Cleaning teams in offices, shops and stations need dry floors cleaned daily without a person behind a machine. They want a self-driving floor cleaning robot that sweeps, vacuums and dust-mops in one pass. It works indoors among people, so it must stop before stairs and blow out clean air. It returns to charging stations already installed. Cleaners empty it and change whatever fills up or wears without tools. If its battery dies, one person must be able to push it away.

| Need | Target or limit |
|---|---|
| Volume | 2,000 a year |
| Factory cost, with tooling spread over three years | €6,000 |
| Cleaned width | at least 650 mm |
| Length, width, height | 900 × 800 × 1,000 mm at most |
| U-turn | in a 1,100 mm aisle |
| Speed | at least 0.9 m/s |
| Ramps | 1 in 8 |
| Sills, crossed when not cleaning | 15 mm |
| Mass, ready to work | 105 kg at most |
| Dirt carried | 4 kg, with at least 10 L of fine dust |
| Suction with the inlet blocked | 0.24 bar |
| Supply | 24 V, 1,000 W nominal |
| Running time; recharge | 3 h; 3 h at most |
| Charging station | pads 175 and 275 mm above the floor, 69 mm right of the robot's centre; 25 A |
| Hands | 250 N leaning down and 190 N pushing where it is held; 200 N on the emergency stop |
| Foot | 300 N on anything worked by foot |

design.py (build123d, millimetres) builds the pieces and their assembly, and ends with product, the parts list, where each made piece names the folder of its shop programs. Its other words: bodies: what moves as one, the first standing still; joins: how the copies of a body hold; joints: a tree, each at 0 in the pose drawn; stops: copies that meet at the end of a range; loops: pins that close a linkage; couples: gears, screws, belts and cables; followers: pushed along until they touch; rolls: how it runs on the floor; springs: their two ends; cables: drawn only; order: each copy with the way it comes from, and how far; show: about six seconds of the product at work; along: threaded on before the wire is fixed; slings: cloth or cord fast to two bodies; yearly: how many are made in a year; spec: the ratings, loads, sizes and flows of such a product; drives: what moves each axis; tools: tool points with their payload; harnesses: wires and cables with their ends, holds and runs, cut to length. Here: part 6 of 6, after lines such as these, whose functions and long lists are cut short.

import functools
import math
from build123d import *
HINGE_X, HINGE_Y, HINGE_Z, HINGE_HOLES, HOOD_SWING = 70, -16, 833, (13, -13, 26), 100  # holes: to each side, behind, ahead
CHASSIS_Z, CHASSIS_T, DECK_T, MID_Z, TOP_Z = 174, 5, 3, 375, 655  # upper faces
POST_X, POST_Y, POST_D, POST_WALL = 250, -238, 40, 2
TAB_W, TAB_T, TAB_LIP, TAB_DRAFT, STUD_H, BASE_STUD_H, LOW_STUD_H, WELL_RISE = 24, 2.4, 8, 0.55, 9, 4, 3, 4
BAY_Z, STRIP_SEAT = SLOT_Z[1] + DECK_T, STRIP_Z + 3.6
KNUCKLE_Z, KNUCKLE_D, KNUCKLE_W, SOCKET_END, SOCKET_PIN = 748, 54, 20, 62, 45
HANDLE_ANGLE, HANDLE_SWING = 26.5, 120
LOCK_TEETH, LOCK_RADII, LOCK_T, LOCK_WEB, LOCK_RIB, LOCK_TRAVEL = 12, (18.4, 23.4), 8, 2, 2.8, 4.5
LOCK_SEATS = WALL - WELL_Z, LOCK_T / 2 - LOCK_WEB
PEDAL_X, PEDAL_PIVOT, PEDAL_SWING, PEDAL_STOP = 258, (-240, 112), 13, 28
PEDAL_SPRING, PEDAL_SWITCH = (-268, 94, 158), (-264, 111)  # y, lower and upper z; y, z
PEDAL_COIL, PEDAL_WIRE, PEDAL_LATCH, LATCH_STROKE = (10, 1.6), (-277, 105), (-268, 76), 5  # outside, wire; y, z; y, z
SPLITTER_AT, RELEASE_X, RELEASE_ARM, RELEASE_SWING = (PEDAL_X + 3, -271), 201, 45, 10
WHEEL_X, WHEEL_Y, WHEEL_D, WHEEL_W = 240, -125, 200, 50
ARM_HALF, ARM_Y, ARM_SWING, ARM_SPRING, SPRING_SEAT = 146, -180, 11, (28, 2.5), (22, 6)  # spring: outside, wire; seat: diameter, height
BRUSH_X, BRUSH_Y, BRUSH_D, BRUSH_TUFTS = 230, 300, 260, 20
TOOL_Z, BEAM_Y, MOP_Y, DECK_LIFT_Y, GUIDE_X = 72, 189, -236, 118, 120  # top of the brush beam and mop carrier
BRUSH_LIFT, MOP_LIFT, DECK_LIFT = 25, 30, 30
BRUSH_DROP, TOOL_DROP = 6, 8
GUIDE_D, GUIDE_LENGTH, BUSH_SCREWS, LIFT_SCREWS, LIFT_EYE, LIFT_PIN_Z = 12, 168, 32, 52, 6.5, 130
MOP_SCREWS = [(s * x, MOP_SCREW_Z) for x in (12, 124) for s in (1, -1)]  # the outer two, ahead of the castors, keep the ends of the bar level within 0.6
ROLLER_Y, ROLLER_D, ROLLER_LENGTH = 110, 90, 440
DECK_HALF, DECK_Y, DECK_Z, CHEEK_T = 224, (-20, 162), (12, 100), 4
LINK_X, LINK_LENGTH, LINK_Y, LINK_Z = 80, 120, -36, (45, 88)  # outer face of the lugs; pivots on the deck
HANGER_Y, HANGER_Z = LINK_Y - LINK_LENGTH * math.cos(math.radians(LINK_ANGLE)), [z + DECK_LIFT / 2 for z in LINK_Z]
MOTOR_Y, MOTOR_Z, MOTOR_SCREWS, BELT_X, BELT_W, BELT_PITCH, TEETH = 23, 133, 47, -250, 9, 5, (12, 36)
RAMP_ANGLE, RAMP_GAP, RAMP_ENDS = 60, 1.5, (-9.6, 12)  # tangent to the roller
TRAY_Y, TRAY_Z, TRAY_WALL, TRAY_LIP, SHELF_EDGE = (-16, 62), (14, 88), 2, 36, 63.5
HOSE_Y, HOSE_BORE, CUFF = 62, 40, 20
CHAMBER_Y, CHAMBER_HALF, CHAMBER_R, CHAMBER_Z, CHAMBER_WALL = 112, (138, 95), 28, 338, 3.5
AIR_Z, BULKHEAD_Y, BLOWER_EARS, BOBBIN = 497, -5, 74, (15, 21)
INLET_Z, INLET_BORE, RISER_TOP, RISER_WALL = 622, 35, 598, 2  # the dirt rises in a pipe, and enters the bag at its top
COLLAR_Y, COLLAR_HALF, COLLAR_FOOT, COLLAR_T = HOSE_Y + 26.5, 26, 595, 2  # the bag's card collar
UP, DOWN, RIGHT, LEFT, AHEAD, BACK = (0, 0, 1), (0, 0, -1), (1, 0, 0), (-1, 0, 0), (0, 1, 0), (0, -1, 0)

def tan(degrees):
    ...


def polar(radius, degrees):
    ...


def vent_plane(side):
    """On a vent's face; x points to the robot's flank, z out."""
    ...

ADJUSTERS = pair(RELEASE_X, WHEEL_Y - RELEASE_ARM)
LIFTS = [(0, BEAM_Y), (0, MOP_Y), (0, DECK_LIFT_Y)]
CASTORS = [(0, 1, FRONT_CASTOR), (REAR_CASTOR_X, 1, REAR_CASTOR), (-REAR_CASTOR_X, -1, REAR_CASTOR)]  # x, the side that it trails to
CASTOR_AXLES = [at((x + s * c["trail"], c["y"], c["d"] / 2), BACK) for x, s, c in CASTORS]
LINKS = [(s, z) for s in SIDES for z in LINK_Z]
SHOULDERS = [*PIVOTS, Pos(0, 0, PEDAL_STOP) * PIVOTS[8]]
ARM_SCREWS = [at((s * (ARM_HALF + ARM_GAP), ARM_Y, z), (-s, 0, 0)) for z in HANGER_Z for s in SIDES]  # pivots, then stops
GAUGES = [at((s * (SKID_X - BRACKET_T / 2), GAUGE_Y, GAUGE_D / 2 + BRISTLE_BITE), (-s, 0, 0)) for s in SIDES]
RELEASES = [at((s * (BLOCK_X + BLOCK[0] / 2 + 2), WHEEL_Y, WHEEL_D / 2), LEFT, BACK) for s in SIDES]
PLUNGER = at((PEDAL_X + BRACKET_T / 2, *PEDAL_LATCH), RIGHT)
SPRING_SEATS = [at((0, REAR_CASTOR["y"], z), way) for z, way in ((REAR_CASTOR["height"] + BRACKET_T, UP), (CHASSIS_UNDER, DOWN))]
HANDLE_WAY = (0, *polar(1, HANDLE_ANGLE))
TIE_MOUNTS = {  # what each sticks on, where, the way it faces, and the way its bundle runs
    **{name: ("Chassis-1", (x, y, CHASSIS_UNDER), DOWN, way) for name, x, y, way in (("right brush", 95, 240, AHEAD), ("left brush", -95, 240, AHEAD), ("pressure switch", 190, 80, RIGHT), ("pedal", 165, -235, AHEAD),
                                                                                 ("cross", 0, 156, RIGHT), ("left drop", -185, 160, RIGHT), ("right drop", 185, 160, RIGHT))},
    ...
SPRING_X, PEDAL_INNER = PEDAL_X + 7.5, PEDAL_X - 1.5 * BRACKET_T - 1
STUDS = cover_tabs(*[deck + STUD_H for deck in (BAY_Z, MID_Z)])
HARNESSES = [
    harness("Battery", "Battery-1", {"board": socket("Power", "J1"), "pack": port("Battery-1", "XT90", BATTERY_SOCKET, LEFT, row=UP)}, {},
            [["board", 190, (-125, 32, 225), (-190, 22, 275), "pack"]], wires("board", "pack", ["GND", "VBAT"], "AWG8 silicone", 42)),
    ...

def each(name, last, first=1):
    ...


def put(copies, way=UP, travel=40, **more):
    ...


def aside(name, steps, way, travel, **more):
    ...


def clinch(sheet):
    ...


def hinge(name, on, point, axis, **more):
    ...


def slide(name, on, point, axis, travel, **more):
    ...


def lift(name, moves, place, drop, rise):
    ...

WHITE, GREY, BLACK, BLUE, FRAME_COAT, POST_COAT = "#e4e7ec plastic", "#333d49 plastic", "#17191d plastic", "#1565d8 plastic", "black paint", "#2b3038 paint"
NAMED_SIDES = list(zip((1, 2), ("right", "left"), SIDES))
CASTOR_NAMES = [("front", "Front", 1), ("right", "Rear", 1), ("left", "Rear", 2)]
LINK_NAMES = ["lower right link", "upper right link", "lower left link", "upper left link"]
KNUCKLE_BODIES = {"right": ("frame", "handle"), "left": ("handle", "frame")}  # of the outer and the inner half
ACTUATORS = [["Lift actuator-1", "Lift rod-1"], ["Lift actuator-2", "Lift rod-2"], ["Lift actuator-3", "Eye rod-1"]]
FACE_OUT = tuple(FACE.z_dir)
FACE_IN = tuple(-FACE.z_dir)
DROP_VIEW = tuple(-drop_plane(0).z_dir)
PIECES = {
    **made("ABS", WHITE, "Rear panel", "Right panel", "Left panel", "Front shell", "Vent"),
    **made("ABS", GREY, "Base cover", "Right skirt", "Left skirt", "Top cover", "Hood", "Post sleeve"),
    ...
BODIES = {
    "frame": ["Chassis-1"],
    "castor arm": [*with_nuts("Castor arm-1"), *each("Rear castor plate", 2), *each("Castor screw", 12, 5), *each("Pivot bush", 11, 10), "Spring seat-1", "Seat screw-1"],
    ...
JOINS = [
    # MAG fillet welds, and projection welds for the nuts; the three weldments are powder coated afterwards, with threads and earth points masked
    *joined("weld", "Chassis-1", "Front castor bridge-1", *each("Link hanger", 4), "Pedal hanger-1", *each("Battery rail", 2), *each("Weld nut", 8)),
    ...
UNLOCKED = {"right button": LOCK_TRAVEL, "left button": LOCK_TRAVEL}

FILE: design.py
JOINTS = [
    *[hinge(f"{side} wheel", "frame", (s * WHEEL_X, WHEEL_Y, WHEEL_D / 2), LEFT) for k, side, s in NAMED_SIDES],
    hinge("castor arm", "frame", (0, ARM_Y, HANGER_Z[0]), LEFT, range=[0, ARM_SWING]),
    *[hinge(f"{name} castor", "castor arm" if x else "frame", (x, c["y"], c["height"] - 11), UP) for (name, _, _), (x, s, c) in zip(CASTOR_NAMES, CASTORS)],
    *[hinge(f"{name} castor wheel", f"{name} castor", tuple(axle.position), (0, -s, 0)) for (name, _, _), axle, (x, s, c) in zip(CASTOR_NAMES, CASTOR_AXLES, CASTORS)],
    lift("brush lift", "brush beam", LIFTS[0], BRUSH_DROP, BRUSH_LIFT), lift("mop lift", "mop rod", LIFTS[1], TOOL_DROP, MOP_LIFT), lift("roller lift", "deck rod", LIFTS[2], TOOL_DROP, DECK_LIFT),
    lift("mop", "mop", LIFTS[1], TOOL_DROP, MOP_LIFT),
    *[hinge(f"{side} brush", "brush beam", (s * BRUSH_X, BRUSH_Y, TOOL_Z), (0, 0, s)) for k, side, s in NAMED_SIDES],
    *[hinge(name, "frame", (s * (LINK_X + 3), HANGER_Y, z + DECK_LIFT / 2), RIGHT) for name, (s, z) in zip(LINK_NAMES, LINKS)],
    hinge("deck", LINK_NAMES[0], (LINK_X + 3, LINK_Y, LINK_Z[0]), RIGHT),
    hinge("roller", "deck", (0, ROLLER_Y, ROLLER_D / 2), LEFT), hinge("roller motor", "deck", (-DECK_HALF, MOTOR_Y, MOTOR_Z), LEFT),
    {"name": "tray", "type": "slide", "on": "deck", "moves": "tray", "at": (0, sum(TRAY_Y) / 2, TRAY_Z[0]), "axis": RIGHT, "range": [0, 300], "comes_out": True},  # its magnet holds it to the drive cheek
    hinge("blower", "frame", (0, BULKHEAD_Y - 55, AIR_Z), BACK),
    hinge("pedal", "frame", (PEDAL_X, *PEDAL_PIVOT), RIGHT, range=[0, PEDAL_SWING]),
    slide("pedal latch", "pedal", tuple(PLUNGER.position), LEFT, LATCH_STROKE, after={"pedal": PEDAL_SWING}),
    *[hinge(f"{side} release", "frame", tuple(RELEASES[k - 1].position), LEFT) for k, side, s in NAMED_SIDES],
    *[hinge(f"{side} gauge wheel", "deck", tuple(GAUGES[k - 1].position), LEFT) for k, side, s in NAMED_SIDES],
    hinge("handle", "frame", (0, POST_Y, KNUCKLE_Z), RIGHT, range=[0, HANDLE_SWING], after=UNLOCKED, holds_by=["Handle lock-1", "Knuckle-1"]),
    *[slide(f"{side} {part}", on, (s * POST_X, POST_Y, KNUCKLE_Z), (-s, 0, 0), LOCK_TRAVEL) for k, side, s in NAMED_SIDES for part, on in zip(("button", "lock"), KNUCKLE_BODIES[side])],
    hinge("hood", "frame", (0, HINGE_Y, HINGE_Z), RIGHT, range=[0, HOOD_SWING], after={"handle": HANDLE_SWING}, holds_by=["Hinge base-1", "Hinge leaf-1"]),
]


def studs(deck):
    return [f"Keyhole stud-{k}" for k, place in enumerate(STUDS, 1) if place[2] == deck + STUD_H]


def stick_mounts(*copies):
    return [put(f"Tie mount-{k}", out, 15) for k, (on, _, out, _) in enumerate(TIE_MOUNTS.values(), 1) if on in copies]


def put_castor(kind, k):
    return put([f"{kind} castor {part}-{k}" for part in ("plate", "fork", "wheel", "tread")], DOWN)


def pivot_steps(numbers, way, screw="Shoulder screw", nuts_before=0):
    return [put([f"{screw}-{k}" for k in numbers], way, 30), put([f"Pivot nut-{nuts_before + k}" for k in numbers], tuple(-v for v in way), 10)]


def bearing_steps(k, stub_name, way, *dogs):
    inward = tuple(-v for v in way)
    spindle = aside(f"stub {k}", [put([f"Roller inner ring-{k}", f"Roller outer ring-{k}"]), put(stub_name, inward, 60), put(f"Stub clip-{k}", BACK)], way, 60)
    return [*aside(f"bearing {k}", [put(f"Bearing housing-{k}"), *spindle, put(f"Housing circlip-{k}", way), *[put(dog, BACK) for dog in dogs]], way, 60),
            put(each("Housing screw", 2 * k, 2 * k - 1), way)]


def keeper_steps(k, way):
    return [*aside(f"keeper {k}", [put(f"Battery keeper-{k}"), put(f"Battery pad-{k}", tuple(-v for v in way))], (way[0], 0, -0.1), 160), put(each("Lug screw", 2 * k, 2 * k - 1), way)]


ORDER = [
    # running gear
    put("Chassis-1"), put(each("Weld nut", 8), DOWN), *aside("bridge", clinch("Front castor bridge-1"), DOWN, 40), put([*each("Link hanger", 4), "Pedal hanger-1"], DOWN), put(each("Battery rail", 2)),
    put("Spring seat-2", DOWN), put("Seat screw-2", DOWN),
    *aside("castor arm", [*clinch("Castor arm-1"), put("Pivot bush-10", RIGHT), put("Pivot bush-11", LEFT), put("Spring seat-1"), put("Seat screw-1"), put("Castor spring-1")], DOWN, 140),
    *[step for k, side, s in NAMED_SIDES for step in pivot_steps([k, 2 + k], (-s, 0, 0), "Arm screw", len(SHOULDERS))],
    put(each("Chassis grommet", 4)), *stick_mounts("Chassis-1", "Battery rail-2"), put(["Sensing edge-1", "Pressure switch-1"], AHEAD, 350), put(each("Pressure switch screw", 2), DOWN),
    put_castor("Front", 1), put(each("Castor screw", 4), DOWN, 12),
    put("Laser scanner-1"), put(each("Scanner screw", 2), DOWN), put([*each("Drop sensor", 4, 3), "Drag strap-1"], DOWN), put([*each("Drop sensor screw", 8, 5), "Drag strap screw-1"], DOWN),
    # pedal
    put("Pedal switch-1", LEFT), put("Switch nut-1", LEFT, 32), *aside("pedal", [put("Pedal lever-1"), put("Pivot bush-9", LEFT), put(["Pedal plunger-1", "Plunger pin-1"], RIGHT), put("Cable anchor-1", RIGHT)], RIGHT, 60), *pivot_steps([9, 10], RIGHT),
    put(["Lower spring peg-1", "Upper spring peg-1"], RIGHT), put(each("Peg nut", 2), LEFT, 15), put("Pedal spring-1", BACK, 20),
    # lifts, side brushes and mop
    put(each("Guide bush", 4)), put(each("Bush screw", 8)), *[put(actuator, UP, 120) for actuator in ACTUATORS], put(each("Actuator screw", 6)), put(each("Guide rod", 4), DOWN, 80),
    *aside("beam", [put("Brush beam-1"), put(each("Felt ring", 2), DOWN), *[put([f"Brush gearmotor-{k}", f"Gearmotor shaft-{k}"]) for k in (1, 2)], put(each("Gearmotor screw", 8), DOWN)], DOWN, 120),
    *aside("carrier", clinch("Mop carrier-1"), DOWN, 80), put([*each("Rod screw", 5), "Mop hanger screw-1"], DOWN),
    # roller deck
    *aside("deck", [
        *clinch("Roller hood-1"), put("Tray shelf-1", DOWN), put("Drive cheek-1", LEFT), put("Debris ramp-1", AHEAD), put("Tray cheek-1", RIGHT), put(["Hose spigot-1", *each("Lift lug", 2)]), put(each("Link lug", 2), BACK), put(each("Deck skid", 2), AHEAD),
        *[step for k, name, way in ((1, "Front", AHEAD), (2, "Rear", BACK)) for step in (put(f"{name} flap-1", DOWN), put(f"Flap strip-{k}", DOWN), put(each("Flap screw", 4 * k, 4 * k - 3), way))],
        *[step for k, side, s in NAMED_SIDES for step in (put(f"Gauge wheel-{k}", (-s, 0, 0)), *pivot_steps([k], (-s, 0, 0), "Gauge axle", len(SHOULDERS + ARM_SCREWS)))],
        put("Ramp lip-1", (0, *polar(1, -RAMP_ANGLE)), 20), *bearing_steps(1, "Drive stub-1", LEFT, "Stub pin-1"), *aside("hose", [put(["Suction hose-1", *each("Hose cuff", 2)]), put("Hose clamp-1", DOWN)], UP, 40),
        put(["Roller motor-1", "Roller motor shaft-1"], RIGHT), put(each("Motor screw", 4), LEFT), put(["Motor pulley-1", "Roller pulley-1"], LEFT), put("Stub pin-2", AHEAD, 60), put("Pulley set screw-1", AHEAD), put("Belt-1", LEFT),
        *[step for k, side, s in NAMED_SIDES for step in (put(f"Deck shoe-{k}", (s, 0, 0)), put(each("Shoe screw", 2 * k, 2 * k - 1), (s, 0, 0)))],
        put(each("Guard spacer", 2), LEFT), put("Belt guard-1", LEFT), put([*each("Guard screw", 2), "Earth screw-2"], LEFT)], DOWN, 190),
    put("Lift pin-1", LEFT), put("Lift pin clip-1", BACK, 12),
    *[step for k, (s, z) in enumerate(LINKS, 1) for step in (*aside(f"link {k}", [put(f"Link-{k}"), put(each("Pivot bush", 2 * k, 2 * k - 1), (-s, 0, 0))], (s, 0, 0), 20), *pivot_steps([2 * k - 1, 2 * k], (s, 0, 0)))],
    put("Hose clamp-2"),
    # drive wheels, once the links' screws no longer need their room
    *[step for k in (1, 2) for step in (*aside(f"axle block {k}", [put(f"Axle block-{k}"), put([f"Block dowel-{k}", f"Diamond pin-{k}"])], DOWN, 40), put(f"Block screw-{k}"))],
    *[put([f"Hub stator-{k}", f"Hub brake-{k}", f"Release lever-{k}", f"Hub encoder-{k}", *each("Hub inner ring", 2 * k, 2 * k - 1), *BODIES[f"{side} wheel"]], DOWN, 220) for k, side, s in NAMED_SIDES],
    put(each("Axle cap", 2), DOWN), put(each("Axle bolt", 8), UP, 100), put(["Cable splitter-1", *each("Cable adjuster", 2)]),
    *aside("mop", [put("Mop bar-1"), put(each("Mop magnet", 4))], DOWN, 80), put(each("Mop screw", len(MOP_SCREWS)), BACK),
    put_castor("Rear", 1), put_castor("Rear", 2), put(each("Castor screw", 12, 5), DOWN, 12),
    # electrics on the chassis
    *aside("boards", [put("Board tray-1"), put(each("Board standoff", 12), DOWN), *stick_mounts("Board tray-1"), put(["Power board-1", "Motion board-1"]), put(each("Board screw", 12))], UP, 180), put(each("Tray screw", 4)),
    put("Wheel driver-1"), put(each("Driver screw", 4)), put(["Dock block-1", *each("Dock contact", 2)]), put(each("Dock screw", 2)),
    put("Dock receiver-1"), put([*each("Receiver screw", 2), "Earth screw-1"]),
    *[step for k in (1, 2) for step in aside(f"strap {k}", [put(f"Battery strap-{k}"), *stick_mounts(f"Battery strap-{k}")], UP, 60)], put(each("Strap screw", 4)),
    put(each("Bumper mount", 6)), put("Bumper-1", UP, 200), put(each("Bumper screw", 6)),
    *aside("bay", [*clinch("Scanner bay-1"), put(studs(BAY_Z)), *stick_mounts("Scanner bay-1"), put(each("Corner sensor", 2), AHEAD), put(each("Corner sensor screw", 4), BACK),
                   *[step for k in (1, 2) for step in aside(f"drop sensor {k}", [put(f"Drop bracket-{k}"), put(f"Drop sensor-{k}", DROP_VIEW), put(each("Drop sensor screw", 2 * k, 2 * k - 1), DROP_VIEW)], DOWN, 40)],
                   put(each("Drop bracket screw", 4))], UP, 80), put(each("Bay screw", 3)),
    # upper frame and air path
    *aside("frame", [*clinch("Mid deck-1"), put("Post-1", RIGHT), put("Post-2", LEFT), put(each("Frame leg", 2) + each("Skirt lug", 2) + each("Deck lug", 4), DOWN), put(each("Frame foot", 4), DOWN), put(each("Upright", 4)),
                     *aside("top deck", [*clinch("Top deck-1"), put(each("Light standoff", 3) + each("Deck lug", 6, 5), DOWN)], UP, 40), put(each("Deck grommet", 2)), put(studs(MID_Z) + each("Low keyhole stud", 4) + each("Base keyhole stud", 2) + each("Snap stud", 2) + each("Hinge pillar", 2)),
                     *stick_mounts("Mid deck-1", "Top deck-1", *each("Upright", 4))], UP, 220), put(each("Frame bolt", 8), UP, 90),
    *aside("chamber", [put("Bag chamber-1"), put("Riser-1", UP, 330), put("Inlet elbow-1", UP, 90)], UP, 360), put([f"Chamber screw-{k}" for k in (1, 2, 4)]),
    *aside("bulkhead", [*clinch("Bulkhead-1"), put(["Inlet gasket-1", "Blower gland-1"], AHEAD), put(["Inlet gasket-2", "Gland nut-1", *each("Blower mount", 3)], BACK), put(["Blower-1", "Impeller-1"], BACK), put(each("Blower screw", 3), BACK)], (0, -1, tan(4)), 340),
    put(each("Bulkhead screw", 2)), put(each("Lug screw", 6, 5) + each("Outlet screw", 2), BACK), put("Box gasket-1", BACK, 130),
    *aside("silencer", [put("Exhaust box-1"), put(each("Box lining", 2), AHEAD, 240), *[put(f"{name}-{k}", tuple(vent_plane(s).z_dir), 50) for k, side, s in NAMED_SIDES for name in ("Filter cup", "Filter gasket")]], BACK, 330), put(each("Box screw", 8), BACK),
    put("Computer-1"), put(each("Computer screw", 4)), put("Light board-1"), put("Light board screw-1"),
    *aside("cameras", [put("Camera bracket-1"), put(each("Depth camera", 2), RIGHT), put(each("Camera screw", 4), LEFT)], UP, 60), put(each("Camera bracket screw", 2)),
    # covers
    *aside("rear", [put("Rear panel-1"), put(["Power button-1", "Power button cap-1"], BACK), put("Control nut-1", AHEAD)], BACK, 130), put(each("Rear screw", 2)),
    put("Light strip-1", BACK, 120), put(each("Light screw", 2)),
    put("Right panel-1", RIGHT, 120), put("Left panel-1", LEFT, 120), put(each("Side screw", 4)),
    put("Front shell-1", AHEAD, 380), put(each("Front screw", 2)),
    *aside("inset", [put("Inset panel-1"), put(each("Ultrasonic sensor", 4), AHEAD), put(each("Sensor nut", 4), BACK)], AHEAD, 100), put(each("Inset screw", 2)),
    # the top cover goes on and comes off with its console; the console's two leads are plugged through the hatch
    *aside("top", [put("Top cover-1"), put(each("Cover grommet", 2), UP, 130),
                   *aside("console", [put("Console glass-1"), put(["Display-1", "Display face-1"], FACE_IN), put(["Mode knob-1", "Mode knob cap-1"], FACE_OUT), put(["Start key-1", "Key switch-1"], FACE_OUT),
                                      *stick_mounts("Display-1"), put(["Control nut-2", *each("Key nut", 2)], FACE_IN)], FACE_OUT, 60)], UP, 180), put(each("Top screw", 2), UP, 120),
    *aside("prefilter", [put("Filter grille-1"), put("Prefilter-1", AHEAD)], (0, -tan(1), 1), 470), put("Dust bag-1", UP, 500),
    *aside("lid", [put("Chamber lid-1"), put("Lid gasket-1", DOWN), put(each("Thumb screw", 2)), put(each("Thumb screw clip", 2), BACK, 12)], UP, 190),
    # the hood; its stay is screwed to the chamber's flange while it stands open
    *aside("hood", [put("Hood-1"), *stick_mounts("Hood-1"), put(["Stop button-1", "Stop button cap-1"], UP, 60), put("Control nut-3", DOWN, 60), put("Hood pull-1", UP, 60), put("Hood stay-1", DOWN, 160), put(each("Pull screw", 2), DOWN, 20), put("Chamber screw-3", UP, 15),
                    *aside("top camera", [put("Top camera bracket-1"), put("Depth camera-3", RIGHT), put(each("Camera screw", 6, 5), LEFT)], DOWN, 120), put(each("Top camera screw", 2), DOWN),
                    *[put([f"Hinge base-{k}", f"Hinge leaf-{k}"], DOWN) for k in (1, 2)], put(each("Hinge screw", 8, 5), DOWN)], UP, 140), put(each("Hinge screw", 4)),
    # handle
    put(each("Post sleeve", 2), UP, 150), put("Sleeve tab-1", RIGHT), put("Sleeve tab-2", LEFT),
    *aside("handle", [put("Handle-1"), put(each("Knuckle", 4, 3), tuple(-v for v in HANDLE_WAY), 60), put(each("Handle pin", 2), RIGHT), put(["Lock spring-1", "Handle lock-2"], RIGHT), put(["Handle lock-1", "Lock spring-2"], RIGHT), put(each("Knuckle", 2), RIGHT),
                      *[put(f"{name}-{k}", (way * s, 0, 0)) for k, side, s in NAMED_SIDES for name, way in (("Knuckle washer", 1), ("Wave washer", 1), ("Knuckle bolt", 1), ("Knuckle nut", -1), ("Knuckle cap", 1))]], UP, 60),
    put("Post pin-1", RIGHT, 50), put("Post pin-2", LEFT, 50),

    # what comes off alone for service: base cover, battery, skirts and consumables
    put("Base cover-1", BACK, 170), put(each("Base screw", 2), DOWN, 90), put("Pedal pad-1", BACK, 80), put(each("Pad screw", 2), DOWN),
    *keeper_steps(2, LEFT), put("Battery-1", RIGHT, 470), *keeper_steps(1, RIGHT),
    *[step for k, side, s in NAMED_SIDES for step in aside(f"{side} skirt", [put(f"{side.title()} skirt-1"), put(f"Ultrasonic sensor-{4 + k}", (s, 0, 0)), put(f"Sensor nut-{4 + k}", (-s, 0, 0))], (s, 0, 0), 130)],
    put("Skirt screw-1", RIGHT), put("Skirt screw-2", LEFT),
    *[put(f"{name}-{k}", tuple(vent_plane(s).z_dir), 80) for k, side, s in NAMED_SIDES for name in ("Fine filter", "Vent")],
    put(["Roller core-1", "Roller bristles-1"], RIGHT, 550), *aside("door", [put("Roller door-1"), *bearing_steps(2, "Idler stub-1", RIGHT)], RIGHT, 50), put(each("Door screw", 2), RIGHT, 30),
    *aside("tray", [put("Debris tray-1"), put("Tray magnet-1", LEFT)], RIGHT, 550), put(each("Side brush", 2), DOWN), put(each("Brush screw", 2), DOWN),
    *aside("pad", [put("Mop plate-1"), put("Mop pad-1", DOWN)], RIGHT, 670),
]

SHEATH_WAYS = {"right": [(225, -268, 262), (203, -212, 256)], "left": [(222, -290, 256), (100, -306, 246), (-140, -306, 246), (-203, -236, 252)]}


def brake_cable(k, side, s):
    """The sheath from the splitter to a brake's adjuster, and the wire that runs through it from the pedal to the release lever."""
    adjuster = ADJUSTERS[k - 1]
    sheath = [["frame", (SPLITTER_AT[0], SPLITTER_AT[1] + 2.6 * s, CHASSIS_Z + 40), UP], *[["frame", p] for p in SHEATH_WAYS[side]], ["frame", (*adjuster, CHASSIS_Z + 16), DOWN]]
    wire = [["pedal", (SPLITTER_AT[0], PEDAL_WIRE[0], PEDAL_WIRE[1] + 3.5), UP], ["frame", (*SPLITTER_AT, CHASSIS_Z - 7), UP], *sheath,
            ["frame", (*adjuster, CHASSIS_Z - 7), DOWN], [f"{side} release", (*adjuster, WHEEL_D / 2 + 2.5), DOWN]]
    return [{"d": 5, "finish": BLACK, "through": sheath}, {"d": 1.5, "finish": "stainless steel", "through": wire}]


LIFTED = {"brush lift": BRUSH_LIFT, "roller lift": DECK_LIFT, "mop lift": MOP_LIFT}
product = {
    "name": "Autonomous floor cleaning robot",
    "yearly": 2000,
    "pieces": PIECES,
    "bodies": BODIES,
    "joins": JOINS,
    "joints": JOINTS,
    "loops": [*[{"between": [name, "deck"], "at": (s * (LINK_X + 3), LINK_Y, z), "axis": RIGHT} for name, (s, z) in list(zip(LINK_NAMES, LINKS))[1:]],
              {"between": ["deck", "deck rod"], "type": "slot", "at": (0, DECK_LIFT_Y, LIFT_PIN_Z), "axis": RIGHT, "along": AHEAD}],
    "followers": [{"joint": "mop", "between": ["Mop carrier-1", "Mop hanger screw-1"], "toward": -1},
                  *[{"joint": f"{side} lock", "between": [f"Handle lock-{k}", f"Knuckle cap-{k}"], "toward": -1} for k, side, s in NAMED_SIDES]],
    "couples": [{"follows": "roller motor", "drive": "roller", "between": ["Motor pulley-1", "Roller pulley-1"], "belt": "Belt-1"},
                *[{"follows": f"{side} release", "drive": "pedal", "ratio": RELEASE_SWING / PEDAL_SWING, "cable": True} for k, side, s in NAMED_SIDES]],
    "cables": [cable for side in NAMED_SIDES for cable in brake_cable(*side)],
    "stops": [*[{"joint": "pedal", "at": end, "between": ["Pedal lever-1", "Shoulder screw-10"]} for end in (0, PEDAL_SWING)],
              *[{"joint": "castor arm", "at": end, "between": ["Castor arm-1", "Arm screw-3"]} for end in (0, ARM_SWING)],
              *[{"joint": "handle", "at": end, "between": ["Knuckle-3", "Knuckle-1"]} for end in (0, HANDLE_SWING)]],
    "springs": [{"copy": "Pedal spring-1", "from": ["frame", (SPRING_X, PEDAL_SPRING[0], PEDAL_SPRING[2] - 2)], "to": ["pedal", (SPRING_X, PEDAL_SPRING[0], PEDAL_SPRING[1] + 2)]},
                {"copy": "Castor spring-1", "from": ["castor arm", tuple(SPRING_SEATS[0].position)], "to": ["frame", tuple(SPRING_SEATS[1].position)]},
                *[{"copy": f"Lock spring-{k}", **{end: [body, (s * (POST_X + z), POST_Y, KNUCKLE_Z)] for end, body, z in zip(("from", "to"), (KNUCKLE_BODIES[side][1], f"{side} lock"), LOCK_SEATS)}} for k, side, s in NAMED_SIDES]],
    "slings": [["Hood stay-1", "frame", "hood"], ["Suction hose-1", "frame", "deck"]],  # the hose is a bellows that shortens as the deck rises, and carries nothing
    "rolls": {"along": AHEAD, "wheels": [["right wheel", "Tyre-1"], ["left wheel", "Tyre-2"]]},
    "drives": [*[{"joint": f"{side} wheel", "by": [f"Hub stator-{k}", f"Hub rotor-{k}"], "rated": 10, "peak": 20, "speed": 573, "brake": True} for k, side, s in NAMED_SIDES],
               *[{"joint": f"{side} brush", "by": [f"Brush gearmotor-{k}", f"Gearmotor shaft-{k}"], "rated": 1, "peak": 2, "speed": 780} for k, side, s in NAMED_SIDES],
               *[{"joint": name, "by": actuator, "rated": 300, "peak": 400, "speed": 10, "brake": True}
                 for name, actuator in zip(("brush lift", "mop lift", "roller lift"), ACTUATORS)],
               {"joint": "roller", "by": ["Roller motor-1", "Roller motor shaft-1"], "rated": 1.2, "peak": 3, "speed": 4580},
               {"joint": "blower", "by": ["Blower-1", "Impeller-1"], "rated": 0.15, "peak": 0.25, "speed": 168000}],
    "tools": [{"on": "Bag chamber-1", "at": (0, CHAMBER_Y, AIR_Z), "payload_kg": 4}],
    "harnesses": HARNESSES,
    "order": ORDER,
    "show": [{"move": {**LIFTED, "front castor": -90, "right castor": -90, "left castor": 90}, "seconds": 0.8}, {"light": True, "seconds": 0.2},
             {"move": dict.fromkeys(LIFTED, 0), "seconds": 0.7},
             {"move": {"roll": 600, "right brush": 1440, "left brush": 1440, "roller": 2880, "blower": 7200, "front castor wheel": 917, "right castor wheel": 1011, "left castor wheel": 1011}, "seconds": 2.5, "steady": True},
             {"move": UNLOCKED, "seconds": 0.2}, {"move": {**LIFTED, "handle": HANDLE_SWING, "pedal": PEDAL_SWING}, "seconds": 1},
             {"move": {**dict.fromkeys(UNLOCKED, 0), "pedal latch": LATCH_STROKE}, "seconds": 0.2}, {"move": {"hood": 75}, "seconds": 0.8}],
    "spec": {"grams": 91000, "size": [720, 800, 875], "volts": 24, "watts": 1000, "run_hours": 3,
             "flows": [{"of": "air", "in": (0, HOSE_Y, DECK_Z[1] + 10), "out": (0, COLLAR_Y - 4, INLET_Z), "bore": 30}],  # the dirt's way from the roller hood to the bag
             "loads": [*[{"on": copy, "newtons": force, "way": DOWN} for copy, force in (("Handle-1", 250), ("Pedal pad-1", 300), ("Stop button cap-1", 200))],
                       {"on": "Handle-1", "newtons": 190, "way": AHEAD}, {"in": "Bag chamber-1", "bar": 0.24}]},  # the last is a vacuum
}
